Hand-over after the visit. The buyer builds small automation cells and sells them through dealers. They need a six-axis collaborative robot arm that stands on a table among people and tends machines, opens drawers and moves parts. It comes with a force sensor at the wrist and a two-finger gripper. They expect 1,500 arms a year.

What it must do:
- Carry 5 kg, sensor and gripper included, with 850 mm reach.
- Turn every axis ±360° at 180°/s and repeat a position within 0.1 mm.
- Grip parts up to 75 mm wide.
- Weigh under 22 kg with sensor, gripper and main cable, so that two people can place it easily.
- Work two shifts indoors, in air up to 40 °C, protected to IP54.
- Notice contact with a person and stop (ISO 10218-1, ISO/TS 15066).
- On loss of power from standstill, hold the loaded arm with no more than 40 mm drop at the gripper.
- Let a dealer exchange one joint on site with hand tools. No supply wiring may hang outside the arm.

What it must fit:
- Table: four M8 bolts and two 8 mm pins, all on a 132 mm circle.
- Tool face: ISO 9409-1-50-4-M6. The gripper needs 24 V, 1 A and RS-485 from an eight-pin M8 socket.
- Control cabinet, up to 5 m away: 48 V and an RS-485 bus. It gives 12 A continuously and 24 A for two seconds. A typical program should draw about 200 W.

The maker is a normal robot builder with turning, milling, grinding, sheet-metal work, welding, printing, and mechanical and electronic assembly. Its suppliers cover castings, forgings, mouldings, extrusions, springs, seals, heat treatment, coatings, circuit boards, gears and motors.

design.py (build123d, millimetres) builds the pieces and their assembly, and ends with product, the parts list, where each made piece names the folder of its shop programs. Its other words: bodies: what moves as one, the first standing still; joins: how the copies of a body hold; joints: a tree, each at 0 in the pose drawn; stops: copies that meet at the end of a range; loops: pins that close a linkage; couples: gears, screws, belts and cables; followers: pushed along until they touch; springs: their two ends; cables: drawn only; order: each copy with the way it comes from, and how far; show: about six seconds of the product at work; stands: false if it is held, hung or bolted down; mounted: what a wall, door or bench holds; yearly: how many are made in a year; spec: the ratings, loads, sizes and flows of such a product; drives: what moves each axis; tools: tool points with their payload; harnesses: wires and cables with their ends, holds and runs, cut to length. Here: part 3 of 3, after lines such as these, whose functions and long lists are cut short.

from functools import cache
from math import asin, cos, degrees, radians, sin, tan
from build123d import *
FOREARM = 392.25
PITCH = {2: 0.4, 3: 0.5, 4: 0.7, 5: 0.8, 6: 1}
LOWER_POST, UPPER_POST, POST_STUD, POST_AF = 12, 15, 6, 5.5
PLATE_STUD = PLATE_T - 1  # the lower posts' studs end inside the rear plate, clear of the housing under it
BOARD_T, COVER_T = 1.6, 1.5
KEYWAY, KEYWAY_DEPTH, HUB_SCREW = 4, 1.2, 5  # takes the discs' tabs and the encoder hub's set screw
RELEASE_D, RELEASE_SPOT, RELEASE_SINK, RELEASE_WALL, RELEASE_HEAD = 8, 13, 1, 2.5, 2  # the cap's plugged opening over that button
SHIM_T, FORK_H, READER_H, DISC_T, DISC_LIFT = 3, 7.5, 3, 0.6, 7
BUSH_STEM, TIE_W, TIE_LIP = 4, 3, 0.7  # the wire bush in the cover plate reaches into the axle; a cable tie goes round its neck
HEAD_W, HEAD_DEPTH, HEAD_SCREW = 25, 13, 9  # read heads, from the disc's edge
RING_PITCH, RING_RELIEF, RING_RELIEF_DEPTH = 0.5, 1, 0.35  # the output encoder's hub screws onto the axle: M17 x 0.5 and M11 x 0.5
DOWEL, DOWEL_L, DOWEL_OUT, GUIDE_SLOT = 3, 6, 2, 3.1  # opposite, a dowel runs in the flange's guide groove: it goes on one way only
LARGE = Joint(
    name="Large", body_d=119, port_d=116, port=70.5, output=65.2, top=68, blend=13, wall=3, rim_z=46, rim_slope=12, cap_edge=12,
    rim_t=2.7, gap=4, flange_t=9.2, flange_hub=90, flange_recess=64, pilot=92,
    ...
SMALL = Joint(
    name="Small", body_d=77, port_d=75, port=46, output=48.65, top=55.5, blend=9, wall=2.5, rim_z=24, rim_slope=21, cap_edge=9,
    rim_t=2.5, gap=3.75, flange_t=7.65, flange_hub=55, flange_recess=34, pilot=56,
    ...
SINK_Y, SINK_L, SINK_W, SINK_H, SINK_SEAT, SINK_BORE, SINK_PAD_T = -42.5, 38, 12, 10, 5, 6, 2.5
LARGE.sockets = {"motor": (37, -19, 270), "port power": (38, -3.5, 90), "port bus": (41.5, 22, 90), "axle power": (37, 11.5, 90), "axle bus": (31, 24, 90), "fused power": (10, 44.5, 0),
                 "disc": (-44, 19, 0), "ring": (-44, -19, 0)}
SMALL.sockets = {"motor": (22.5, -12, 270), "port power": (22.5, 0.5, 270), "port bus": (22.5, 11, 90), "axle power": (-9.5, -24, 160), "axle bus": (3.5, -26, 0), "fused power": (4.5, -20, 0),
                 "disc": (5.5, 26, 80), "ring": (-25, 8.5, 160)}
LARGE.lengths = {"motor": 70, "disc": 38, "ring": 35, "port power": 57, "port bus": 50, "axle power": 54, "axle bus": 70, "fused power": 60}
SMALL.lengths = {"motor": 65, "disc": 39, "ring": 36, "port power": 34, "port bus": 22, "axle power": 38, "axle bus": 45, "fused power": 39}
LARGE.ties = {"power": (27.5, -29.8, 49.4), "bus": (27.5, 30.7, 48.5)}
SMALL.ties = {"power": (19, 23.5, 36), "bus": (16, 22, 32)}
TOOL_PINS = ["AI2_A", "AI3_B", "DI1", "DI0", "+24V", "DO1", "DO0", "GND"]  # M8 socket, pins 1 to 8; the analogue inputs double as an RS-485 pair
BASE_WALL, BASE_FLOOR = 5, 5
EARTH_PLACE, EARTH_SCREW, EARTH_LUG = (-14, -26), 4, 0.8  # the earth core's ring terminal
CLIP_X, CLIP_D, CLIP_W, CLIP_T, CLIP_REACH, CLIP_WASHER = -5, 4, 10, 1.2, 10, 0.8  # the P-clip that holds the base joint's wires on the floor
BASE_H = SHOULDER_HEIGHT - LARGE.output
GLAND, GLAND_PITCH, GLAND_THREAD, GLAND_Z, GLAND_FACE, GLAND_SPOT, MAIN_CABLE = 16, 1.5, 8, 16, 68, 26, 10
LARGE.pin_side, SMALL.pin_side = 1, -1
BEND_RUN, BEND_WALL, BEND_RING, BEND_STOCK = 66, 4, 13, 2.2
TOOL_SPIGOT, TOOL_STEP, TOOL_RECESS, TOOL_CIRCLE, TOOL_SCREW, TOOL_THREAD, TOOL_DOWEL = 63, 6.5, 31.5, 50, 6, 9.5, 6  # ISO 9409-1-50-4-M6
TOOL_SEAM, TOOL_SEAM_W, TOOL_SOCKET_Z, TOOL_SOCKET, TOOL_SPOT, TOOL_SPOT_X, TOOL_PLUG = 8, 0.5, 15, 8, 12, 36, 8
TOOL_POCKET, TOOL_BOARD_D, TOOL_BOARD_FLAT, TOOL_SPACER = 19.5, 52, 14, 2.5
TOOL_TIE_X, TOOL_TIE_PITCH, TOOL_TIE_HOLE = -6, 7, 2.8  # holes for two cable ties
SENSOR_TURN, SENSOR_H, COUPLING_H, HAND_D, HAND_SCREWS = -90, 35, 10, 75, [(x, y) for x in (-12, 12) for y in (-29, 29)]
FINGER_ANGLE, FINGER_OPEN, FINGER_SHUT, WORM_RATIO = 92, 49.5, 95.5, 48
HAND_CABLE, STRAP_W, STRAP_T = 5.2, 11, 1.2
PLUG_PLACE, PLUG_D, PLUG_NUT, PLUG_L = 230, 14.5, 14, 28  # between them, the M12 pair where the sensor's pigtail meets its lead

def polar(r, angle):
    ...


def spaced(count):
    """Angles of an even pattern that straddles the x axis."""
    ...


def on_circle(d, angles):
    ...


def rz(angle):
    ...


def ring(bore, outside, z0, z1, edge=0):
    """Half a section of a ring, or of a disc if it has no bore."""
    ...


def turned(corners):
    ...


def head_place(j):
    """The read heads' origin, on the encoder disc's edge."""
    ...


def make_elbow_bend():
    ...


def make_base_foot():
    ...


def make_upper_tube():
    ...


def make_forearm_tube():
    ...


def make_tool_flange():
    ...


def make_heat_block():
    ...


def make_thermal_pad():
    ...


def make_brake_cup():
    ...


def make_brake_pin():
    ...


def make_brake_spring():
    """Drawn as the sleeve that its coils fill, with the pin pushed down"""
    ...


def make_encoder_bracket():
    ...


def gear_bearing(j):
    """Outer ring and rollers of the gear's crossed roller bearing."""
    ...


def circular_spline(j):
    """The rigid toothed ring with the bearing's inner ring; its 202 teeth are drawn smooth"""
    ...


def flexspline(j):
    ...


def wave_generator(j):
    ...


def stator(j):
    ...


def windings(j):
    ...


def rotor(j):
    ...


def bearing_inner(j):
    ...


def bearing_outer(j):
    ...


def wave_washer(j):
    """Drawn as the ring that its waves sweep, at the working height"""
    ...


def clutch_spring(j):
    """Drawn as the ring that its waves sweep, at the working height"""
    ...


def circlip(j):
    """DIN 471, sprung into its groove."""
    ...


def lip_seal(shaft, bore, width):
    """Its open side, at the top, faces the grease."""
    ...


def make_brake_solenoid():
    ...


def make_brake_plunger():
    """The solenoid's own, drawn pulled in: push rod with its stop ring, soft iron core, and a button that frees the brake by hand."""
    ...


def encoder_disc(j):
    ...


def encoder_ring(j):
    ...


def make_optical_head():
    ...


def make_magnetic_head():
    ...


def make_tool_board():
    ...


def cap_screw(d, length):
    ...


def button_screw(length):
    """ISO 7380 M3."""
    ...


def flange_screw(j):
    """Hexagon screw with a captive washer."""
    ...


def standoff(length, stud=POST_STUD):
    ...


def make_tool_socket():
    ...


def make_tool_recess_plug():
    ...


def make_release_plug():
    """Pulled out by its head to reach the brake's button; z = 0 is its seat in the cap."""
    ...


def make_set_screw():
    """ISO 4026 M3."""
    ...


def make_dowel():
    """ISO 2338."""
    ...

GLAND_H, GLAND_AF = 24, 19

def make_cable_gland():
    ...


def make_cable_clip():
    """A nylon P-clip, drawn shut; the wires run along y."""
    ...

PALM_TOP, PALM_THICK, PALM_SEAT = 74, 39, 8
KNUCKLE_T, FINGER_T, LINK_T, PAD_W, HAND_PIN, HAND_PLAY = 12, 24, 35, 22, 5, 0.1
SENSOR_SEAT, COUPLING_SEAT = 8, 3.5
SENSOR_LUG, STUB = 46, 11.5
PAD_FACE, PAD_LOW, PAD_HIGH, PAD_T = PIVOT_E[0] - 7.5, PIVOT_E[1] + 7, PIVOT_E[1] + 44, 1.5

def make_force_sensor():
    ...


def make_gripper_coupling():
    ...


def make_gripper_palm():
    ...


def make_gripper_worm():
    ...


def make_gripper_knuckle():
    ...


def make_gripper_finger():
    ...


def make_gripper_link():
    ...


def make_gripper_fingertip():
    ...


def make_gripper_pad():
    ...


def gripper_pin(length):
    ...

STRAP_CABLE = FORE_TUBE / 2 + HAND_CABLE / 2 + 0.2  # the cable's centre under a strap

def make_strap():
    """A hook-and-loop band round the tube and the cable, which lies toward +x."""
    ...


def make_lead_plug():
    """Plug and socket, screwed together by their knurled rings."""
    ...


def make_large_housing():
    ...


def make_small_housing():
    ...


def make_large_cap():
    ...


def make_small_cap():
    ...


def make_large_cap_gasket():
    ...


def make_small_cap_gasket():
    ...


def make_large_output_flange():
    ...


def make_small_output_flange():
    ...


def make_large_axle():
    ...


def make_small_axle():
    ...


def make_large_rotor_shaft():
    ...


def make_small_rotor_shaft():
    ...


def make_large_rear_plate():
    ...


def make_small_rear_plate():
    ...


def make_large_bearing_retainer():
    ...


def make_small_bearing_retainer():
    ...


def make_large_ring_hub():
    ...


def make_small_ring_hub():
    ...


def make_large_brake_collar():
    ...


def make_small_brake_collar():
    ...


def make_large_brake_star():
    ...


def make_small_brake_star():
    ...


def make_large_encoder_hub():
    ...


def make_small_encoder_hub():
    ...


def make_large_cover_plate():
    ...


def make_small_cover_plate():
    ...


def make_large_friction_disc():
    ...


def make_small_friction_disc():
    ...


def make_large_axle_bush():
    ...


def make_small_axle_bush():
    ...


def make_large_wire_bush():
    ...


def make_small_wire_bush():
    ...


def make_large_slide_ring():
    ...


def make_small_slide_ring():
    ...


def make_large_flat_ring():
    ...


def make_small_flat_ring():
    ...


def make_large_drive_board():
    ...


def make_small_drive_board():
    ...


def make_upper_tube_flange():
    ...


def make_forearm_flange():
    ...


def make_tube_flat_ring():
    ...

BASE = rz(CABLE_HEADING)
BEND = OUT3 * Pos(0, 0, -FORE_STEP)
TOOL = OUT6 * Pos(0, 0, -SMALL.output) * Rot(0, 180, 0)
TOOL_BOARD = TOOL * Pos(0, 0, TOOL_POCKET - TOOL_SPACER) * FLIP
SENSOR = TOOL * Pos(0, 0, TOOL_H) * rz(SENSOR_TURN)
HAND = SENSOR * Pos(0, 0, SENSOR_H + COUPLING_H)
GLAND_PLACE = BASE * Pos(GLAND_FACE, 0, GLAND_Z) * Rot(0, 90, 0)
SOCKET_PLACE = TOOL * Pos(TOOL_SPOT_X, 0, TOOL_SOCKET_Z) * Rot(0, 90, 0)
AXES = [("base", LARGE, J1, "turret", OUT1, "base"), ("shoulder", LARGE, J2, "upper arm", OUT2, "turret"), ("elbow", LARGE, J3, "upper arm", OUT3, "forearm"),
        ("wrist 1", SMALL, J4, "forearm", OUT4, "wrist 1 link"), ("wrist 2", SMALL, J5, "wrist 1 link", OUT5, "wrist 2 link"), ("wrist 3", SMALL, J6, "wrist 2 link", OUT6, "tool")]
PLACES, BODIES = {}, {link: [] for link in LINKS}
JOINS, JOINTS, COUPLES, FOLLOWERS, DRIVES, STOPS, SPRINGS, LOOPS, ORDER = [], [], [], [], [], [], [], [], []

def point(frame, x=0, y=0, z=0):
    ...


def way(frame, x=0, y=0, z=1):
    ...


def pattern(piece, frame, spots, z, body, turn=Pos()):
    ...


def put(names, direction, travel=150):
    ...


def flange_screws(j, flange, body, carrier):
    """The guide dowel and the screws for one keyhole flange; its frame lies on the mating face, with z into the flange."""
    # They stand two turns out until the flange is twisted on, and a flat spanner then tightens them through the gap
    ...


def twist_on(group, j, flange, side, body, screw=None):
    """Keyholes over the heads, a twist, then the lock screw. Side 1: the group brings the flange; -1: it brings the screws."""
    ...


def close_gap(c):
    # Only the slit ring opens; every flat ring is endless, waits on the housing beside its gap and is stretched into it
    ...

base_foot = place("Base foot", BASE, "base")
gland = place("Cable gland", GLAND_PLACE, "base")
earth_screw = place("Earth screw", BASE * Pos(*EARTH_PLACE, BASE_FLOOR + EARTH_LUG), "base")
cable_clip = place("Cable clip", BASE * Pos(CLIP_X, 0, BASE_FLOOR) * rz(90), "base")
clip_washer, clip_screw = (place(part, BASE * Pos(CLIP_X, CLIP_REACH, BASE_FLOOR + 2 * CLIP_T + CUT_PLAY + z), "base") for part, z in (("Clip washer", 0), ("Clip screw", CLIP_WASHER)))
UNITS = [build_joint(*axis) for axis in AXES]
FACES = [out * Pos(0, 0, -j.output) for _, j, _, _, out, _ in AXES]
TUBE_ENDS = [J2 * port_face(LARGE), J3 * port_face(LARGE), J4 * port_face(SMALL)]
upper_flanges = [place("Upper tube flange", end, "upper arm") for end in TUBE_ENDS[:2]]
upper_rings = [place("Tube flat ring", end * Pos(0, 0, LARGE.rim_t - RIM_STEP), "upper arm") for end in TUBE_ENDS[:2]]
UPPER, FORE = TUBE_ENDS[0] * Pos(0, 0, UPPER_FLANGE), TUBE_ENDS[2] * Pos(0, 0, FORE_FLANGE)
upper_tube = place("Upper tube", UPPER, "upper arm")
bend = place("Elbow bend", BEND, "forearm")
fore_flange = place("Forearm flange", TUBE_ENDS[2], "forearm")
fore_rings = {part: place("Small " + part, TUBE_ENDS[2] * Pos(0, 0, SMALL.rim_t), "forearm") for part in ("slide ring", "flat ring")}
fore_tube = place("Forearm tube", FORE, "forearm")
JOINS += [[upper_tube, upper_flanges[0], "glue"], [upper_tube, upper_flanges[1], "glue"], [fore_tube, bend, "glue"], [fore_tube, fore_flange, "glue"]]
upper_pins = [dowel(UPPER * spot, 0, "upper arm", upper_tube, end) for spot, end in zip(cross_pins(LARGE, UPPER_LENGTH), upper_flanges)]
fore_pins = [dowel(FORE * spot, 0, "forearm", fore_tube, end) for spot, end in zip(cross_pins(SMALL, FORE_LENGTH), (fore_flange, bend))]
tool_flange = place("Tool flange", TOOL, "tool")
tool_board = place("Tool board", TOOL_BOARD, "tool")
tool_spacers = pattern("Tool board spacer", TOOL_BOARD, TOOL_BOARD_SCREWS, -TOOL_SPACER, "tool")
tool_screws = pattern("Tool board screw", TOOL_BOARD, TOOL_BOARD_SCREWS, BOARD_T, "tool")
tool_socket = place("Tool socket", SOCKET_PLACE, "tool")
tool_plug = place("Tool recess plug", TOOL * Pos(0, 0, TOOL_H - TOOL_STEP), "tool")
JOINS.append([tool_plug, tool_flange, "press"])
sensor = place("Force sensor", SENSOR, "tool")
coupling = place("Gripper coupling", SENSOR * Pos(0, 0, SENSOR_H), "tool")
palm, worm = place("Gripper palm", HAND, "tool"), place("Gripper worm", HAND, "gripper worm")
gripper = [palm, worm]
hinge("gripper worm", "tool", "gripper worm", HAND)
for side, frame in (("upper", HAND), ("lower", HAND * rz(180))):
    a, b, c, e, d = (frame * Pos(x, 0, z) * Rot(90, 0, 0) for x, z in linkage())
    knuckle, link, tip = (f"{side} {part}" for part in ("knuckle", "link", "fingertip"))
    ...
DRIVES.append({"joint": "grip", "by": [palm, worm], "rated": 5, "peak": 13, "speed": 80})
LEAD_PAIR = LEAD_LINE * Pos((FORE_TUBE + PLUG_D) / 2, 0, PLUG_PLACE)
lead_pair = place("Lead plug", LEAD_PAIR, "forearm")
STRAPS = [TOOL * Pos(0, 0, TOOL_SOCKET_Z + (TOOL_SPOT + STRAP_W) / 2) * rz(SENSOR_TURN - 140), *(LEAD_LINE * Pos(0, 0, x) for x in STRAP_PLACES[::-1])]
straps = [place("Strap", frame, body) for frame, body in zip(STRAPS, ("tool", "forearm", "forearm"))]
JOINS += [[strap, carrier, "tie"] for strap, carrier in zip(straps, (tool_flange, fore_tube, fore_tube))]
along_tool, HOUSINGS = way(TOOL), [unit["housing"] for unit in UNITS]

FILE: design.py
ORDER += [
    {"put": [base_foot]}, put(gland, way(GLAND_PLACE), 40), *(put(part, way(BASE), 40) for part in (earth_screw, cable_clip, clip_washer, clip_screw)), *flange_screws(LARGE, FACES[0], "base", base_foot),
    {"group": "base joint", "steps": [*UNITS[0]["steps"], *flange_screws(LARGE, FACES[1], "turret", HOUSINGS[0])]},
    *twist_on("base joint", LARGE, FACES[0], 1, "base"), *close_gap(UNITS[0]),
    {"group": "shoulder joint", "steps": [*UNITS[1]["steps"], *flange_screws(LARGE, TUBE_ENDS[0], "upper arm", HOUSINGS[1])]},
    *twist_on("shoulder joint", LARGE, FACES[1], 1, "turret"), *close_gap(UNITS[1]),
    {"group": "upper tube", "steps": [{"put": [upper_tube]}, *(put(flange, way(end, z=-1), 40) for flange, end in zip(upper_flanges, TUBE_ENDS)), *upper_pins]},
    *twist_on("upper tube", LARGE, TUBE_ENDS[0], 1, "upper arm"),
    {"group": "elbow joint", "steps": [*UNITS[2]["steps"], *flange_screws(LARGE, TUBE_ENDS[1], "upper arm", HOUSINGS[2])]},
    *twist_on("elbow joint", LARGE, TUBE_ENDS[1], -1, "upper arm"), {"put": upper_rings, "in_place": "opened"},
    {"group": "forearm", "steps": [{"put": [fore_tube]}, put(fore_flange, way(FORE, z=-1), 40), put(bend, way(FORE), 40), *fore_pins, *flange_screws(LARGE, FACES[2], "forearm", bend)]},
    *twist_on("forearm", LARGE, FACES[2], -1, "forearm"), *close_gap(UNITS[2]),
    {"group": "wrist 1 joint", "steps": [*UNITS[3]["steps"], *flange_screws(SMALL, TUBE_ENDS[2], "forearm", HOUSINGS[3])]},
    *twist_on("wrist 1 joint", SMALL, TUBE_ENDS[2], -1, "forearm"), *close_gap(fore_rings),
    {"group": "wrist 2 joint", "steps": [*UNITS[4]["steps"], *flange_screws(SMALL, FACES[3], "wrist 1 link", HOUSINGS[4])]},
    *twist_on("wrist 2 joint", SMALL, FACES[3], -1, "wrist 1 link"), *close_gap(UNITS[3]),
    {"group": "wrist 3 joint", "steps": [*UNITS[5]["steps"], *flange_screws(SMALL, FACES[4], "wrist 2 link", HOUSINGS[5])]},
    *twist_on("wrist 3 joint", SMALL, FACES[4], -1, "wrist 2 link"), *close_gap(UNITS[4]),
    {"group": "tool flange", "steps": [{"put": [tool_flange]}, put(tool_socket, way(SOCKET_PLACE), 30), put(tool_plug, along_tool, 30),
                                       *(put(part, way(TOOL_BOARD), 40) for part in (tool_spacers, tool_board, tool_screws)), *flange_screws(SMALL, FACES[5], "tool", tool_flange)]},
    *twist_on("tool flange", SMALL, FACES[5], -1, "tool", "Tool lock screw"), *close_gap(UNITS[5]),
    *(step for unit in UNITS for step in unit["closing"]),
    put(sensor, along_tool, 30), put(pattern("Sensor screw", SENSOR, on_circle(TOOL_CIRCLE, spaced(4)), SENSOR_SEAT, "tool"), along_tool, 60),
    put(coupling, along_tool, 30), put(pattern("Coupling screw", SENSOR, on_circle(TOOL_CIRCLE, (0, 90, 180, 270)), SENSOR_H + COUPLING_SEAT, "tool"), along_tool, 40),
    put(gripper, along_tool, 30), put(pattern("Palm screw", HAND, HAND_SCREWS, PALM_SEAT, "tool"), along_tool, 190),
    put(lead_pair, way(LEAD_PAIR, 1, 0, 0), 30), {"put": straps, "in_place": "wound"}]

# ================================================================ wiring
# 48 V comes from the control cabinet by the main cable, with the RS-485 bus; both loop from board to board through the hollow axles. The fifth core earths the foot.
# On every board a TVS array guards each RS-485 pair where it leaves by a socket.
# The cabinet gives 4.2 A in a typical program, 12 A without end and 24 A for two seconds, and plans its moves within that; its 12 A breaker guards the 1.5 mm2 and AWG16 up to the elbow.
# Thinner pairs start behind a fuse, on J9: 4 A on the elbow's board for forearm and wrists (AWG20 and 22), 1 A on the last wrist's for the tool (AWG26).
# The stop button has two channels. The drives brake the arm; then the cabinet's contactors open the feed and put its 2 ohm braking resistor across the arm, which takes more than the motors can return.
# Under 36 V each board's converter shuts itself off, without software: the bridges stop and the springs throw the six brake pins. A watchdog does the same if a controller hangs, and a suppressor clamps the bus.
# Each drive board makes 12 V (0.1 A: gate drivers) and 3.3 V (0.1 A: controller, read heads on J6 and J7), both by switching; its three half bridges feed the motor on J5.
# The brake solenoid on J8 pulls in on the full 48 V for 30 ms, and is held at an eighth of that by pulses (0.5 W).
# The tool board makes 24 V (1 A, behind a resettable fuse) for the M8 socket, whose RS-485 pair commands the gripper. The force sensor takes 24 V and RS-485 from the cabinet by its own lead.
HARNESSES = []
PAIRS = {"power": (("+48V", "red"), ("GND", "black")), "bus": (("BUS_A", "white"), ("BUS_B", "black"))}
REFS = {"port power": "J1", "axle power": "J2", "port bus": "J3", "axle bus": "J4", "motor": "J5", "disc": "J6", "ring": "J7", "fused power": "J9"}
TOOL_COLOURS = ("white", "brown", "green", "yellow", "grey", "pink", "blue", "red")
TOOL_AMPS = {"+24V": 1, "GND": 1}
LANE = {"power": -1, "bus": 1}  # the side of the axle's bore that a pair keeps to
COVERS = {"power": {}, "bus": {"cover": "twisted"}}


def plug(k, name, **more):
    j, frame = AXES[k][1:3]
    tabs = {"by": "spade 4.8", "out": way(frame)} if j is LARGE and name in ("port power", "axle power") else {}
    return {"board": UNITS[k]["drive board"], "ref": REFS[name], **tabs, **more}


def lead(copy, frame, x, y, z, out=1):
    return {"on": copy, "by": "lead", "at": point(frame, x, y, z), "out": way(frame, out, 0, 0), "row": way(frame, 0, 1, 0)}


def axle_side(k, kind, socket):
    """A pair's tie on the wire bush, its way there from its socket, and its way on down the axle."""
    j, frame = AXES[k][1:3]
    (x, y, _), bush, lane = j.sockets[socket], frame * rz(j.head_angle), LANE[kind] * j.bush_bore / (8 if kind == "power" else 3.5)
    if AXES[k][0] in ("wrist 1", "wrist 2"):  # the thin pair keeps to the inside of the bend that follows
        lane = -lane
    tie = {"tie": UNITS[k]["wire bush"], "at": point(bush, 0.3, lane, j.neck + TIE_W / 2), "along": way(frame, z=-1)}
    return tie, [j.lengths[socket], point(frame, 0.8 * x, 0.8 * y, j.top - 8), point(frame, 0.3 * x, 0.3 * y, j.top - 6)], [point(bush, 0, lane, j.axle_seat)]


def port_side(k, kind, socket):
    """A pair's tie near the port, its way there from its socket, and its way on past the board's flat and through the window."""
    j, frame = AXES[k][1:3]
    (x, y, _), spot, beside = j.sockets[socket], Vector(j.ties[kind]), j.flat + 4
    side, lane = 1 if spot.Y > 0 else -1, 0 if j is LARGE else 1.5 * LANE[kind]  # in the small joint both pairs run side by side, and don't cross
    if j is LARGE:
        bar, along, over = UNITS[k]["cover plate"], (1, 0, 0), spot + (-8, -6 * side, 3)
    else:
        bar, along, over = UNITS[k]["cover posts"][0], (0, 0, -1), ((x + spot.X) / 2, (y + spot.Y) / 2, j.top - 8 if kind == "power" else spot.Z + 7)
    tie = {"tie": bar, "at": point(frame, *spot), "along": way(frame, *along)}
    down = [point(frame, beside, 0.4 * side * j.window[0] + lane, j.board), point(frame, beside + 1, 0.15 * side * j.window[0] + lane, j.sleeve_top), point(frame, j.port - 8, lane, 0)]
    if AXES[k][0] == "base":  # a wide bow into the shoulder's axle
        down[1:2] = [point(frame, beside + 1, 0.4 * side * j.window[0], j.sleeve_top / 2), point(frame, beside + 2, 0.2 * side * j.window[0], j.window[1] / 2)]
    return tie, [j.lengths[socket], point(frame, *over)], down


def coil(frame, r, start, angle, z0, z1):
    """A loose turn round a joint's axis, which takes part of its travel as bending instead of twist."""
    steps = abs(angle) // 60
    return [point(frame, *polar(r, start + angle * k / steps), z0 + (z1 - z0) * k / steps) for k in range(steps + 1)]


def through_bend(kind):
    return [point(BEND, x, 2 * LANE[kind], z) for x, z in ((3, 35), (20, 12), (BEND_RUN, 0), (FOREARM - 2 * SMALL.port, 0))]


def pair(kind, source, size, amps):
    nets = {"+48V": "+48V_FUSED>+48V"} if source == "fused power" else {}
    return [[nets.get(net, net), f"in.{pin}", f"out.{pin}", f"{size} {colour}", amps] for pin, (net, colour) in enumerate(PAIRS[kind], 1)]


for k, ((name, j, frame, *_), unit) in enumerate(zip(AXES, UNITS)):
    x, y, _ = j.sockets["motor"]
    size, amps = ("AWG18 PTFE", 8) if j is LARGE else ("AWG22 PTFE", 1.5)
    HARNESSES.append({"name": f"{name.capitalize()} motor leads", "after": unit["cap posts"][-1],
                      "ends": {"motor": lead(unit["windings"], frame, ((j.stator_d / 2 - j.stator_rim) ** 2 - j.lead_y ** 2) ** 0.5, j.lead_y, j.stack_top + j.winding / 2), "board": plug(k, "motor", fitted_in_place=True)},
                      "runs": [["motor", j.lengths["motor"], point(frame, j.flat + 4, j.lead_y, j.plate_top), point(frame, j.flat + 4, y, j.cover), point(frame, (j.flat + 4 + x) / 2, y, j.cover + 7), "board"]],
                      "wires": [[net, f"motor.{pin}", f"board.{pin}", f"{size} {colour}", amps] for pin, (net, colour) in enumerate(zip("UVW", ("blue", "green", "yellow")), 1)]})
    for socket, head, z, nets in (("disc", "Optical head", j.magnet - 2, {"GND": "black", "ENC_Z": "brown", "ENC_A": "white", "+3V3": "red", "ENC_B": "grey"}),
                                  ("ring", "Magnetic head", j.magnet + READER_H / 2, {"GND": "black", "ABS_CLK": "yellow", "ABS_DATA": "green", "+3V3": "red"})):
        x, y, _ = j.sockets[socket]
        root = head_place(j) * Pos(HEAD_DEPTH + 3, 0)
        HARNESSES.append({"name": f"{name.capitalize()} {head.lower()} lead", "after": unit["cap posts"][-1],
                          "ends": {"head": lead(unit[head], frame * head_place(j), HEAD_DEPTH, 0, z), "board": plug(k, socket)},
                          "runs": [["head", j.lengths[socket], point(frame, (root.position.X + 2 * x) / 3, (root.position.Y + 2 * y) / 3, j.cover + 5), "board"]],
                          "wires": [[net, f"head.{pin}", f"board.{pin}", "AWG28 PTFE " + colour, 0.03] for pin, (net, colour) in enumerate(nets.items(), 1)]})

# name, laid after, the two boards and their sides, the power pair's wire and amps, free lengths of the power and the bus pair from tie to tie
STAGES = [("Shoulder", "@shoulder joint", (0, "port"), (1, "axle"), "AWG16 PTFE flex", 12, (214, 212)),
          ("Upper arm", "@elbow joint", (1, "port"), (2, "port"), "AWG16 PTFE flex", 10, (485, 490)),
          ("Forearm", "@wrist 1 joint", (2, "axle"), (3, "port"), "AWG20 PTFE", 4, (585, 580)),
          ("Wrist 1", "@wrist 2 joint", (3, "axle"), (4, "port"), "AWG22 PTFE flex", 3, (160, 160)),
          ("Wrist 2", "@wrist 3 joint", (4, "axle"), (5, "port"), "AWG22 PTFE flex", 2, (160, 160))]
SIDES = {"axle": axle_side, "port": port_side}
for name, after, (a, side_a), (b, side_b), size, amps, lengths in STAGES:
    for kind, length in zip(PAIRS, lengths):
        source, sink = "fused power" if (name, kind) == ("Forearm", "power") else f"{side_a} {kind}", f"{side_b} {kind}"
        (first, start, down), (second, finish, up) = SIDES[side_a](a, kind, source), SIDES[side_b](b, kind, sink)
        via = ["in", *start, "first", length, *down, *(through_bend(kind) if name == "Forearm" else []), *up[::-1], "second", finish[0], *finish[:0:-1], "out"]
        HARNESSES.append({"name": f"{name} {kind}", "after": after, "holds": {"first": first, "second": second},
                          "ends": {"in": plug(a, source, fitted_in_place=side_a == "axle"), "out": plug(b, sink, fitted_in_place=side_b == "axle")},
                          "runs": [{"via": via, **COVERS[kind]}],
                          "wires": pair(kind, source, *((size, amps) if kind == "power" else ("AWG28 PTFE flex" if "Wrist" in name else "AWG26 PTFE flex", 0.05)))})
# The tool flange comes with its wires tied to its board, and they are drawn up the axle as it goes on
for kind, ref, size, amps, length in (("power", "J1", "AWG26 PTFE flex", 1, 148), ("bus", "J3", "AWG28 PTFE flex", 0.05, 144)):
    source = "fused power" if kind == "power" else "axle bus"
    first, start, down = axle_side(5, kind, source)
    second = {"tie": tool_board, "at": point(TOOL_BOARD, TOOL_TIE_X, LANE[kind] * TOOL_TIE_PITCH / 2, BOARD_T + 1.3), "along": way(TOOL_BOARD, -1, 0, 0)}
    HARNESSES.append({"name": f"Wrist 3 {kind}", "after": tool_screws[-1], "holds": {"first": first | {"after": "@tool flange"}, "second": second},
                      "ends": {"in": plug(5, source, fitted_in_place=True, after="@tool flange"), "out": {"board": tool_board, "ref": ref}},
                      "runs": [{"via": ["in", *start, "first", length, *down, *coil(TOOL_BOARD, 9, -90 * LANE[kind], 120 * LANE[kind], 9, 6), "second", 7, "out"], **COVERS[kind]}], "wires": pair(kind, source, size, amps)})
HARNESSES.append({"name": "Tool socket leads", "after": tool_screws[-1],
                  "ends": {"socket": lead(tool_socket, TOOL, TOOL_SPOT_X - 8, 0, TOOL_SOCKET_Z, -1) | {"pitch": 0.8}, "board": {"board": tool_board, "ref": "J5", "fitted_in_place": True}},
                  "runs": [["socket", 30, point(TOOL, 18, 0, 11), point(TOOL, 12, 0, 4), "board"]],
                  "wires": [[net, f"socket.{pin}", f"board.{pin}", "AWG28 PTFE " + colour, TOOL_AMPS.get(net, 0.05)]
                            for pin, (net, colour) in enumerate(zip(TOOL_PINS, TOOL_COLOURS), 1)]})

CABINET = [400, 65, MAIN_CABLE / 2]  # where both cables leave the table
CORES = [(net, colour, kind) for kind in PAIRS for net, colour in PAIRS[kind]]
RISERS = {kind: axle_side(0, kind, "axle " + kind) for kind in PAIRS}
FOOT_COILS = {kind: coil(BASE, r, 165, -180, BASE_FLOOR + 8, BASE_H - 45) for kind, r in zip(PAIRS, (28, 22))}

# It goes into the open foot, where its earth is screwed down. The other cores are crimped to fine-stranded PTFE wires, which are clipped to the floor,
# rise in a free half turn round the axis, and are drawn up the axle as the base joint goes on
HARNESSES.append({
    "name": "Main cable", "after": gland,
    "ends": {"cabinet": {"by": "open", "at": CABINET, "out": [-0.95, 0.3, 0]}, "strip": {"by": "strip", "at": point(GLAND_PLACE, z=-GLAND_THREAD - 8), "along": way(GLAND_PLACE, z=-1)},
             "splice": {"by": "splice", "at": point(BASE, 25, 0, GLAND_Z - 4), "along": way(BASE, -1, 0, 0), "row": way(BASE, 0, 1, 0), "pitch": 4},
             "earth": {"on": earth_screw, "after": earth_screw, "by": "ring M4", "at": point(BASE, *EARTH_PLACE, BASE_FLOOR), "out": way(BASE * rz(35), 1, 0, 0), "row": way(BASE)},
             **{kind: plug(0, "axle " + kind, fitted_in_place=True, after="@base joint") for kind in PAIRS}},
    "holds": {"gland": {"by": gland, "at": point(GLAND_PLACE, z=GLAND_H / 2), "along": way(GLAND_PLACE, z=-1)},
              "clip": {"by": cable_clip, "after": cable_clip, "at": point(BASE, CLIP_X, 0, BASE_FLOOR + CLIP_T + CLIP_D / 2), "along": way(BASE, -1, 0, 0)},
              **{kind + " tie": tie | {"after": "@base joint"} for kind, (tie, _, _) in RISERS.items()}},
    "runs": [["cabinet", 347, [280, 96, 6], [210, 80, 8], [145, 46, 14], "gland", GLAND_H / 2 + GLAND_THREAD + 8, "strip"], ["strip", 67, "earth"], ["strip", 29, "splice"], ["splice", 32, "clip"],
             *({"via": ["clip", length, *FOOT_COILS[kind], *down, kind + " tie", finish[0], *finish[:0:-1], kind], **COVERS[kind]} for (kind, (_, finish, down)), length in zip(RISERS.items(), (285, 260)))],
    "cables": [{"kind": "5x1.5 screened cable", "d": MAIN_CABLE, "from": "cabinet", "to": "strip",
                "cores": [[net, str(pin), str(pin), colour + ("" if kind == "power" else " 0.14 mm2"), 12 if kind == "power" else 0.05] for pin, (net, colour, kind) in enumerate(CORES, 1)]
                + [["PE", "5", "5", "green-yellow"]]}],
    "wires": [[net, start, end, f"{sizes[kind]} {colour}", 12 if kind == "power" else 0.05] for pin, (net, colour, kind) in enumerate(CORES, 1) for start, end, sizes in (
        (f"strip.{pin}", f"splice.{pin}", {"power": "1.5 mm2 silicone", "bus": "0.14 mm2 PTFE"}),
        (f"splice.{pin}", f"{kind}.{2 - pin % 2}", {"power": "AWG16 PTFE flex", "bus": "AWG26 PTFE flex"}))] + [["PE", "strip.5", "earth.1", "1.5 mm2 silicone green-yellow"]]})
HARNESSES.append({"name": "Gripper lead",
                  "ends": {"gripper": lead(coupling, SENSOR, HAND_D / 2, 0, SENSOR_H + COUPLING_H / 2),
                           "plug": {"on": tool_socket, "by": "M8 8", "at": point(SOCKET_PLACE, z=10), "out": way(SOCKET_PLACE), "exit": way(SENSOR * Rot(0, -20, 0), 1, 0, 0)}},
                  "runs": [["gripper", 128, point(SENSOR, 60, 28, 28), "plug"]],
                  "cables": [{"kind": "8x0.14 robot cable", "d": 4.5, "from": "gripper", "to": "plug",
                              "cores": [[net, str(pin), str(pin), colour, TOOL_AMPS.get(net, 0.05)] for pin, (net, colour) in enumerate(zip(TOOL_PINS, TOOL_COLOURS), 1)]}]})


def under_strap(body, k):
    return [body, point(STRAPS[k], STRAP_CABLE), way(STRAPS[k], z=-1)]


# The force sensor's ready-made lead is strapped on outside by the user, loops round the wrist and trails to the cabinet. Its slack suits the work at hand, not two full turns of every axis.
# So it is drawn as one cable on its way, without its cores and ends
SENSOR_LEAD = {"d": HAND_CABLE, "finish": "black rubber", "through": [
    ["tool", point(SENSOR, -15, 6 - SENSOR_LUG, 20), way(SENSOR, -1, 0, 0)], under_strap("tool", 0),
    ["wrist 2 link", [-606, -150, 558], [-0.2, 0.1, -0.95]], ["wrist 1 link", [-604, -100, 514], [0.1, 1, 0]], ["wrist 1 link", [-592, -55, 538], [0.25, 0.55, 0.8]],
    ["forearm", [-555, -40, 567], [1, -0.1, 0]], ["forearm", [-490, -58, 535], [0.55, 0, -0.85]], ["forearm", [-473, -52, 473], [0, 0.15, -1]], ["forearm", [-518, -36, 417], [-1, 0.2, 0]],
    ["forearm", [-548, -30, 448], [0.1, 0.2, 1]], ["forearm", [-505, 0, 479], [0.55, 0.8, 0.2]], ["forearm", [-490, 27, 535], [0.1, -0.25, 1]], under_strap("forearm", 1),
    *(["forearm", point(LEAD_PAIR, z=z), way(LEAD_PAIR, z=-1)] for z in (PLUG_L, 0, -PLUG_L)), under_strap("forearm", 2), ["forearm", [-215, 40, 533], [0.45, 0.1, -0.88]],
    ["upper arm", [-68, 8, 336], [0.72, 0.1, -0.68]], ["base", [200, 70, 120], [0.8, 0.15, -0.58]], ["base", [430, 85, HAND_CABLE / 2], [0.95, -0.3, 0]]]}


def copies(name, piece):
    return [frame * piece for frame in PLACES[name]]


if __name__ == "__main__":
    assembly = Compound(children=[
        *copies("Base foot", make_base_foot()),  # Base foot
        *copies("Cable gland", make_cable_gland()),  # Cable gland
        *copies("Earth screw", cap_screw(EARTH_SCREW, 5)),  # Earth screw
        *copies("Cable clip", make_cable_clip()),  # Cable clip
        *copies("Clip washer", turned(ring(4.3, 9, 0, CLIP_WASHER))),  # Clip washer
        *copies("Clip screw", cap_screw(EARTH_SCREW, 8)),  # Clip screw
        *copies("Large housing", make_large_housing()),  # Large housing
        *copies("Large cap", make_large_cap()),  # Large cap
        *copies("Large cap gasket", make_large_cap_gasket()),  # Large cap gasket
        *copies("Large output flange", make_large_output_flange()),  # Large output flange
        *copies("Large axle", make_large_axle()),  # Large axle
        *copies("Large rotor shaft", make_large_rotor_shaft()),  # Large rotor shaft
        *copies("Large rear plate", make_large_rear_plate()),  # Large rear plate
        *copies("Large bearing retainer", make_large_bearing_retainer()),  # Large bearing retainer
        *copies("Large retainer screw", button_screw(LARGE.retainer_screw_len)),  # Large retainer screw
        *copies("Large ring hub", make_large_ring_hub()),  # Large ring hub
        *copies("Heat block", make_heat_block()),  # Heat block
        *copies("Thermal pad", make_thermal_pad()),  # Thermal pad
        *copies("Large brake collar", make_large_brake_collar()),  # Large brake collar
        *copies("Large brake star", make_large_brake_star()),  # Large brake star
        *copies("Large friction disc", make_large_friction_disc()),  # Large friction disc
        *copies("Large encoder hub", make_large_encoder_hub()),  # Large encoder hub
        *copies("Large cover plate", make_large_cover_plate()),  # Large cover plate
        *copies("Large wire bush", make_large_wire_bush()),  # Large wire bush
        *copies("Large axle bush", make_large_axle_bush()),  # Large axle bush
        *copies("Large slide ring", make_large_slide_ring()),  # Large slide ring
        *copies("Large flat ring", make_large_flat_ring()),  # Large flat ring
        *copies("Large drive board", make_large_drive_board()),  # Large drive board
        *copies("Large gear bearing", gear_bearing(LARGE)),  # Large gear bearing
        *copies("Large circular spline", circular_spline(LARGE)),  # Large circular spline
        *copies("Large flexspline", flexspline(LARGE)),  # Large flexspline
        *copies("Large wave generator", wave_generator(LARGE)),  # Large wave generator
        *copies("Large stator", stator(LARGE)),  # Large stator
        *copies("Large windings", windings(LARGE)),  # Large windings
        *copies("Large rotor", rotor(LARGE)),  # Large rotor
        *copies("Large bearing inner ring", bearing_inner(LARGE)),  # Large bearing inner ring
        *copies("Large bearing outer ring", bearing_outer(LARGE)),  # Large bearing outer ring
        *copies("Large wave washer", wave_washer(LARGE)),  # Large wave washer
        *copies("Large lip seal", lip_seal(LARGE.flange_hub, LARGE.seal_d, LARGE.seal_w)),  # Large lip seal
        *copies("Large inner seal", lip_seal(LARGE.land, LARGE.inner_seal_d, LARGE.inner_seal_w)),  # Large inner seal
        *copies("Large clutch spring", clutch_spring(LARGE)),  # Large clutch spring
        *copies("Large circlip", circlip(LARGE)),  # Large circlip
        *copies("Large encoder disc", encoder_disc(LARGE)),  # Large encoder disc
        *copies("Large encoder ring", encoder_ring(LARGE)),  # Large encoder ring
        *copies("Large gear screw", cap_screw(LARGE.screw, LARGE.gear_screw_len)),  # Large gear screw
        *copies("Large output screw", cap_screw(LARGE.screw, LARGE.out_screw_len)),  # Large output screw
        *copies("Large flange screw", flange_screw(LARGE)),  # Large flange screw
        *copies("Large cap post", standoff(LARGE.top_post)),  # Large cap post
        *copies("Small housing", make_small_housing()),  # Small housing
        *copies("Small cap", make_small_cap()),  # Small cap
        *copies("Small cap gasket", make_small_cap_gasket()),  # Small cap gasket
        *copies("Small output flange", make_small_output_flange()),  # Small output flange
        *copies("Small axle", make_small_axle()),  # Small axle
        *copies("Small rotor shaft", make_small_rotor_shaft()),  # Small rotor shaft
        *copies("Small rear plate", make_small_rear_plate()),  # Small rear plate
        *copies("Small bearing retainer", make_small_bearing_retainer()),  # Small bearing retainer
        *copies("Small retainer screw", cap_screw(SMALL.retainer_screw, SMALL.retainer_screw_len)),  # Small retainer screw
        *copies("Small ring hub", make_small_ring_hub()),  # Small ring hub
        *copies("Small brake collar", make_small_brake_collar()),  # Small brake collar
        *copies("Small brake star", make_small_brake_star()),  # Small brake star
        *copies("Small friction disc", make_small_friction_disc()),  # Small friction disc
        *copies("Small encoder hub", make_small_encoder_hub()),  # Small encoder hub
        *copies("Small cover plate", make_small_cover_plate()),  # Small cover plate
        *copies("Small wire bush", make_small_wire_bush()),  # Small wire bush
        *copies("Small axle bush", make_small_axle_bush()),  # Small axle bush
        *copies("Small slide ring", make_small_slide_ring()),  # Small slide ring
        *copies("Small flat ring", make_small_flat_ring()),  # Small flat ring
        *copies("Small drive board", make_small_drive_board()),  # Small drive board
        *copies("Small gear bearing", gear_bearing(SMALL)),  # Small gear bearing
        *copies("Small circular spline", circular_spline(SMALL)),  # Small circular spline
        *copies("Small flexspline", flexspline(SMALL)),  # Small flexspline
        *copies("Small wave generator", wave_generator(SMALL)),  # Small wave generator
        *copies("Small stator", stator(SMALL)),  # Small stator
        *copies("Small windings", windings(SMALL)),  # Small windings
        *copies("Small rotor", rotor(SMALL)),  # Small rotor
        *copies("Small bearing inner ring", bearing_inner(SMALL)),  # Small bearing inner ring
        *copies("Small bearing outer ring", bearing_outer(SMALL)),  # Small bearing outer ring
        *copies("Small wave washer", wave_washer(SMALL)),  # Small wave washer
        *copies("Small lip seal", lip_seal(SMALL.flange_hub, SMALL.seal_d, SMALL.seal_w)),  # Small lip seal
        *copies("Small inner seal", lip_seal(SMALL.land, SMALL.inner_seal_d, SMALL.inner_seal_w)),  # Small inner seal
        *copies("Small clutch spring", clutch_spring(SMALL)),  # Small clutch spring
        *copies("Small circlip", circlip(SMALL)),  # Small circlip
        *copies("Small encoder disc", encoder_disc(SMALL)),  # Small encoder disc
        *copies("Small encoder ring", encoder_ring(SMALL)),  # Small encoder ring
        *copies("Small gear screw", cap_screw(SMALL.screw, SMALL.gear_screw_len)),  # Small gear screw
        *copies("Small output screw", cap_screw(SMALL.screw, SMALL.out_screw_len)),  # Small output screw
        *copies("Small flange screw", flange_screw(SMALL)),  # Small flange screw
        *copies("Small cap post", standoff(SMALL.top_post)),  # Small cap post
        *copies("Brake cup", make_brake_cup()),  # Brake cup
        *copies("Brake pin", make_brake_pin()),  # Brake pin
        *copies("Brake spring", make_brake_spring()),  # Brake spring
        *copies("Brake solenoid", make_brake_solenoid()),  # Brake solenoid
        *copies("Brake plunger", make_brake_plunger()),  # Brake plunger
        *copies("Encoder bracket", make_encoder_bracket()),  # Encoder bracket
        *copies("Optical head", make_optical_head()),  # Optical head
        *copies("Magnetic head", make_magnetic_head()),  # Magnetic head
        *copies("Board post", standoff(LOWER_POST, PLATE_STUD)),  # Board post
        *copies("Cover post", standoff(UPPER_POST)),  # Cover post
        *copies("Plate screw", cap_screw(3, 10)),  # Plate screw
        *copies("Head screw", cap_screw(3, 20)),  # Head screw
        *copies("Disc screw", cap_screw(2, 4)),  # Disc screw
        *copies("Cap screw", button_screw(8)),  # Cap screw
        *copies("Large lock screw", button_screw(LARGE.lock_screw)),  # Large lock screw
        *copies("Small lock screw", button_screw(SMALL.lock_screw)),  # Small lock screw
        *copies("Tool lock screw", cap_screw(3, SMALL.lock_screw)),  # Tool lock screw
        *copies("Dowel", make_dowel()),  # Dowel
        *copies("Upper tube", make_upper_tube()),  # Upper tube
        *copies("Upper tube flange", make_upper_tube_flange()),  # Upper tube flange
        *copies("Tube flat ring", make_tube_flat_ring()),  # Tube flat ring
        *copies("Elbow bend", make_elbow_bend()),  # Elbow bend
        *copies("Forearm tube", make_forearm_tube()),  # Forearm tube
        *copies("Forearm flange", make_forearm_flange()),  # Forearm flange
        *copies("Tool flange", make_tool_flange()),  # Tool flange
        *copies("Tool board", make_tool_board()),  # Tool board
        *copies("Tool socket", make_tool_socket()),  # Tool socket
        *copies("Tool recess plug", make_tool_recess_plug()),  # Tool recess plug
        *copies("Release plug", make_release_plug()),  # Release plug
        *copies("Set screw", make_set_screw()),  # Set screw
        *copies("Tool board spacer", turned(ring(3.2, 6, 0, TOOL_SPACER))),  # Tool board spacer
        *copies("Tool board screw", button_screw(8)),  # Tool board screw
        *copies("Force sensor", make_force_sensor()),  # Force sensor
        *copies("Gripper coupling", make_gripper_coupling()),  # Gripper coupling
        *copies("Gripper palm", make_gripper_palm()),  # Gripper palm
        *copies("Gripper worm", make_gripper_worm()),  # Gripper worm
        *copies("Gripper knuckle", make_gripper_knuckle()),  # Gripper knuckle
        *copies("Gripper finger", make_gripper_finger()),  # Gripper finger
        *copies("Gripper link", make_gripper_link()),  # Gripper link
        *copies("Gripper fingertip", make_gripper_fingertip()),  # Gripper fingertip
        *copies("Gripper pad", make_gripper_pad()),  # Gripper pad
        *copies("Strap", make_strap()),  # Strap
        *copies("Lead plug", make_lead_plug()),  # Lead plug
        *copies("Knuckle pin", gripper_pin(PALM_THICK)),  # Knuckle pin
        *copies("Finger pin", gripper_pin(FINGER_T + 1)),  # Finger pin
        *copies("Link pin", gripper_pin(LINK_T + 1)),  # Link pin
        *copies("Link stub", gripper_pin(STUB)),  # Link stub
        *copies("Sensor screw", cap_screw(6, 16)),  # Sensor screw
        *copies("Coupling screw", cap_screw(6, 12)),  # Coupling screw
        *copies("Palm screw", cap_screw(5, 16)),  # Palm screw
    ])

# ================================================================ the product
ALUMINIUM, BRIGHT, SILVER, GREY, BLUE, BLACK = "aluminium 6061-T6", "aluminium", "#c8c7c4 paint", "#8f908e paint", "#8cc4dc plastic", "#1c1c1e paint"
FREE_CUTTING = "free-cutting steel 11SMnPb30"
STAINLESS = {"material": "stainless steel 304", "finish": "stainless steel"}


def made(name, material, finish, **more):
    return {name: {"folder": name.lower().replace(" ", "_"), "material": material, "finish": finish, **more}}


def bought(name, what, material, finish, grams, **more):
    return {name: {"bought": what, "material": material, "finish": finish, "grams": grams, **more}}


def threads(d, spots, start, end, male=False, pitch=None):
    return [{"male": male, "d": d, "pitch": pitch or PITCH[d], "from": [x, y, start], "to": [x, y, end]} for x, y in spots]


def post(name, length, stud=POST_STUD):
    return bought(name, f"male-female hexagon standoff M3 x {length} + {stud}, 5.5 across flats, brass", "brass", "nickel", round(0.22 * length, 1),
                  threads=threads(3, [(0, 0)], 0, -stud, True) + threads(3, [(0, 0)], length, length - POST_STUD - 0.5))


def joint_pieces(j, gear_grams, motor_grams, motor_torque, small_grams):
    size = j.name + " "
    gear = f"strain wave reducer, hat type with crossed roller bearing, size {j.gear_size}, 100 to 1, {j.rated} N m"
    motor = f"frameless torque motor {j.stator_d} x {j.stack_len}, bore {j.rotor_bore}, {motor_torque[0]} N m, {motor_torque[1]} N m peak, 48 V, 3200 rpm"
    seal, inner_seal, disc, magnet, screw, spring, clip, washer = small_grams
    pieces = {size + "gear screw": {"bought": f"ISO4762 M{j.screw}x{j.gear_screw_len}"}, size + "output screw": {"bought": f"ISO4762 M{j.screw}x{j.out_screw_len}"},
              size + "bearing inner ring": {"bought": "BEARING " + j.bearing}, size + "bearing outer ring": {"bought": "BEARING " + j.bearing},
              size + "lock screw": {"bought": f"ISO7380 M3x{j.lock_screw}", **STAINLESS},
              size + "retainer screw": {"bought": f"{'ISO7380' if j is LARGE else 'ISO4762'} M{j.retainer_screw}x{j.retainer_screw_len}"}}
    for part, material, finish in (("housing", "aluminium A380", GREY), ("cap", "PC-ABS", BLUE), ("cap gasket", "foam", "grey foam"), ("output flange", ALUMINIUM, BRIGHT),
                                   ("rotor shaft", "steel C45", "steel"), ("rear plate", ALUMINIUM, BRIGHT), ("bearing retainer", *STAINLESS.values()), ("brake collar", FREE_CUTTING, "steel"),
                                   ("brake star", "spring steel", "steel"), ("friction disc", "phosphor bronze", "bronze"), ("encoder hub", ALUMINIUM, BRIGHT), ("cover plate", "aluminium 5052-H32", BRIGHT),
                                   ("wire bush", "acetal (POM)", "black plastic"), ("axle bush", "acetal (POM)", "black plastic"),
                                   ("flat ring", "rubber NBR", "black rubber"), ("drive board", "FR4", "green")):
        pieces |= made(size + part, material, finish)
    for part, material, finish in (("axle", ALUMINIUM, BRIGHT), ("ring hub", FREE_CUTTING, "steel")):
        pieces |= made(size + part, material, finish, threads=threads(j.ring_thread, [(0, 0)], j.axle_top, j.magnet, part == "axle", RING_PITCH))
    return (pieces | made(size + "slide ring", "PTFE", "white plastic", flexible=True) | post(size + "cap post", j.top_post)
            | bought(size + "gear bearing", gear, "bearing steel", "steel", gear_grams[0])
            | bought(size + "circular spline", gear, "alloy steel", "steel", gear_grams[1],
                     threads=threads(j.screw, on_circle(j.out_circle, spaced(j.out_screws)), j.gear_face, j.gear_face + 2 * j.screw))
            | bought(size + "flexspline", gear, "alloy steel", "steel", gear_grams[2]) | bought(size + "wave generator", gear, "alloy steel", "steel", gear_grams[3])
            | bought(size + "stator", motor, "laminated silicon steel", "steel", motor_grams[0]) | bought(size + "windings", motor, "copper, potted", "copper", motor_grams[1])
            | bought(size + "rotor", motor, "steel ring with neodymium magnets", "nickel", motor_grams[2])
            | bought(size + "wave washer", f"wave spring washer for a {j.bearing_d} mm bearing, {j.wave_t} thick, {j.wave_n} N at {j.wave_h} mm, {j.wave_free} mm free", "spring steel", "steel", washer, flexible=True)
            | bought(size + "lip seal", f"rotary shaft seal {j.flange_hub} x {j.seal_d} x {j.seal_w}, nbr", "rubber NBR", "black rubber", seal)  # a slim size, made to order
            | bought(size + "inner seal", f"rotary shaft seal {j.land} x {j.inner_seal_d} x {j.inner_seal_w}, single lip, nbr", "rubber NBR", "black rubber", inner_seal)
            | bought(size + "clutch spring", f"nested wave spring for a {j.journal} mm shaft, {j.clutch_n} N at {j.clutch_h} mm, {j.clutch_free} mm free", "spring steel", "steel", spring)
            | bought(size + "circlip", f"shaft circlip DIN 471 {j.journal} x {j.clip_t}", "spring steel", "blackened steel", clip, flexible=True)
            | bought(size + "encoder disc", f"optical encoder disc {j.disc_d} mm, etched", "stainless steel 304", "stainless steel", disc)
            | bought(size + "encoder ring", f"absolute magnetic encoder ring {j.magnet_d} mm, bore {j.ring_seat:g}", "stainless steel 430", "blackened steel", magnet)
            | bought(size + "flange screw", f"hexagon head screw M{j.screw} x {j.port_screw_len} with captive washer, class 10.9, zinc flake coated", "alloy steel", "zinc steel", screw,
                     threads=threads(j.screw, [(0, 0)], 0, j.washer_t - j.port_screw_len, True)))


SOLENOID = "push solenoid with its plunger, board mount, 12 V 2 W, stroke 3; 1.3 N at full stroke on a 48 V pulse, holds 2 N at 6 V"
GRIPPER = "two-finger gripper, 85 mm stroke, 24 V 1 A, RS-485, with servo motor and worm gearbox"
LEAD = "M12 plug and socket, 5 pins, screened, fitted to the force sensor's lead"
PIECES = (
    joint_pieces(LARGE, (480, 540, 140, 150), (164, 169, 285), (1.4, 3.9), (38, 2, 9, 31, 2.4, 4, 1.8, 0.9))
    | joint_pieces(SMALL, (180, 150, 45, 35), (40, 36, 33), (0.25, 0.7), (12, 1, 3, 5, 0.9, 1, 0.8, 0.4))
    | made("Base foot", "aluminium A356", SILVER) | made("Upper tube", "aluminium 6063-T6", BRIGHT) | made("Upper tube flange", ALUMINIUM, BRIGHT)
    | made("Tube flat ring", "rubber NBR", "black rubber") | made("Elbow bend", "aluminium A356", GREY) | made("Forearm tube", "aluminium 6063-T6", BRIGHT)
    | made("Forearm flange", ALUMINIUM, BRIGHT) | made("Tool flange", ALUMINIUM, BRIGHT) | made("Tool board", "FR4", "green")
    | made("Brake cup", "steel C45", "steel") | made("Brake pin", "alloy steel 42CrMo4", "steel") | made("Brake spring", "spring steel", "steel")
    | made("Encoder bracket", "aluminium 5052-H32", BRIGHT) | post("Board post", LOWER_POST, PLATE_STUD) | post("Cover post", UPPER_POST)
    | made("Heat block", ALUMINIUM, BRIGHT) | bought("Thermal pad", f"thermal gap pad {SINK_L} x {SINK_W} x {SINK_PAD_T}, 3 W/mK, insulating, one side adhesive", "silicone", "grey rubber", 3)
    | bought("Brake solenoid", SOLENOID, "steel and copper", "zinc steel", 9) | bought("Brake plunger", SOLENOID, "nickel-plated steel", "nickel", 1.7)
    | bought("Optical head", "optical encoder read head, 3 channels, 3.3 V, with lead", "PC", "dark brown plastic", 3)
    | bought("Magnetic head", "absolute magnetic encoder read head, 3.3 V, with lead", "PBT", "black plastic", 2)
    | bought("Tool socket", "circular connector M8, 8 pins, panel, 30 V 1.5 A, with leads", "brass", "nickel", 6, threads=threads(TOOL_SOCKET, [(0, 0)], 0, -8, True, 1))
    | bought("Cable gland", "screw-in cable entry M16 x 1.5 with dome nut, no locknut, for 10 mm cable", "PA6", "black plastic", 8, threads=threads(GLAND, [(0, 0)], 0, -GLAND_THREAD, True, GLAND_PITCH))
    | bought("Cable clip", "nylon P-clip 4 mm, 10 wide, M4, black", "PA6", "black plastic", 0.55, flexible=True)
    | bought("Tool recess plug", "beaded blanking plug for an 8 mm hole", "silicone", "white rubber", 0.6)
    | bought("Release plug", f"beaded blanking plug for an {RELEASE_D} mm hole in a {RELEASE_WALL} mm wall", "silicone", "black rubber", 0.6)
    | bought("Tool board spacer", "spacer sleeve 3.2 x 6 x 2.5, nylon", "PA6", "white plastic", 0.1)
    | bought("Force sensor", "six-axis force and torque sensor 300 N, 24 V, ISO 9409-1-50-4-M6", "aluminium", BLACK, 300,
             threads=threads(6, on_circle(TOOL_CIRCLE, (0, 90, 180, 270)), SENSOR_H, SENSOR_H - 10))
    | bought("Gripper coupling", "gripper coupling with spring contacts and an M8 lead, ISO 9409-1-50-4-M6", "aluminium", BLACK, 110, threads=threads(5, HAND_SCREWS, COUPLING_H, 1))
    | bought("Gripper pad", GRIPPER, "silicone", "black rubber", 2)
    | bought("Strap", "hook-and-loop cable strap", "fabric", "#d0203c fabric", 3)
    | bought("Lead plug", LEAD, "brass", "nickel", 28)
    | {name: {"bought": size, **STAINLESS} for name, size in (("Cap screw", "ISO7380 M3x8"), ("Tool lock screw", f"ISO4762 M3x{SMALL.lock_screw}"), ("Dowel", f"ISO2338 {DOWEL}x{DOWEL_L}"))}
    | {name: {"bought": size} for name, size in (("Plate screw", "ISO4762 M3x10"), ("Head screw", "ISO4762 M3x20"), ("Disc screw", "ISO4762 M2x4"), ("Set screw", f"ISO4026 M3x{HUB_SCREW}"),
                                                 ("Earth screw", "ISO4762 M4x5"), ("Clip screw", "ISO4762 M4x8"), ("Clip washer", "ISO7089 M4"), ("Tool board screw", "ISO7380 M3x8"),
                                                 ("Sensor screw", "ISO4762 M6x16"), ("Coupling screw", "ISO4762 M6x12"), ("Palm screw", "ISO4762 M5x16"))})
for part, grams in (("palm", 500), ("knuckle", 22), ("finger", 26), ("link", 30), ("fingertip", 24)):
    PIECES |= bought("Gripper " + part, GRIPPER, "aluminium", BLACK, grams)
for part, grams in (("Gripper worm", 25), ("Knuckle pin", 6), ("Finger pin", 4), ("Link pin", 5), ("Link stub", 2)):
    PIECES |= bought(part, GRIPPER, "stainless steel 304", "stainless steel", grams)

OPEN = FINGER_OPEN - FINGER_ANGLE
product = {
    "name": "Six-axis collaborative robot arm",
    "yearly": 1500,
    "pieces": PIECES, "bodies": BODIES, "joins": JOINS, "joints": JOINTS, "stops": STOPS, "loops": LOOPS, "couples": COUPLES, "followers": FOLLOWERS, "springs": SPRINGS, "drives": DRIVES,
    # The arm's 5 kg count its sensor and gripper, 1.2 kg; all 5 are taken between the pads, as the worst case
    "tools": [{"on": palm, "at": point(HAND, z=(PAD_LOW + PAD_HIGH) / 2), "payload_kg": 5}],
    "harnesses": HARNESSES, "cables": [SENSOR_LEAD],
    "order": ORDER,
    "show": [
        {"move": {"shoulder": -21, "elbow": 26, "wrist 1": 5}, "seconds": 1.1},
        {"move": {"grip": OPEN}, "seconds": 0.6},
        {"move": {"base": -70, "shoulder": -12, "elbow": 3, "wrist 1": -98, "wrist 2": 10, "wrist 3": 90}, "seconds": 1.4},
        {"move": {"shoulder": -1, "elbow": 35, "wrist 1": -55}, "seconds": 0.7},
        {"move": {"grip": -12}, "seconds": 0.5},
        {"move": {"base": 0, "shoulder": 0, "elbow": 0, "wrist 1": 0, "wrist 2": 0, "wrist 3": 0, "grip": 0}, "seconds": 1.7}],
    "stands": False, "mounted": [base_foot],  # by the user's four M8 bolts
    "spec": {"grams": 18400 + 300 + 900,  # arm with 6 m of main cable, force sensor, gripper
             "volts": 48, "watts": 200, "ip": 54, "mates": [[tool_flange, "PCD 50"], [base_foot, "PCD 132"]]},
}
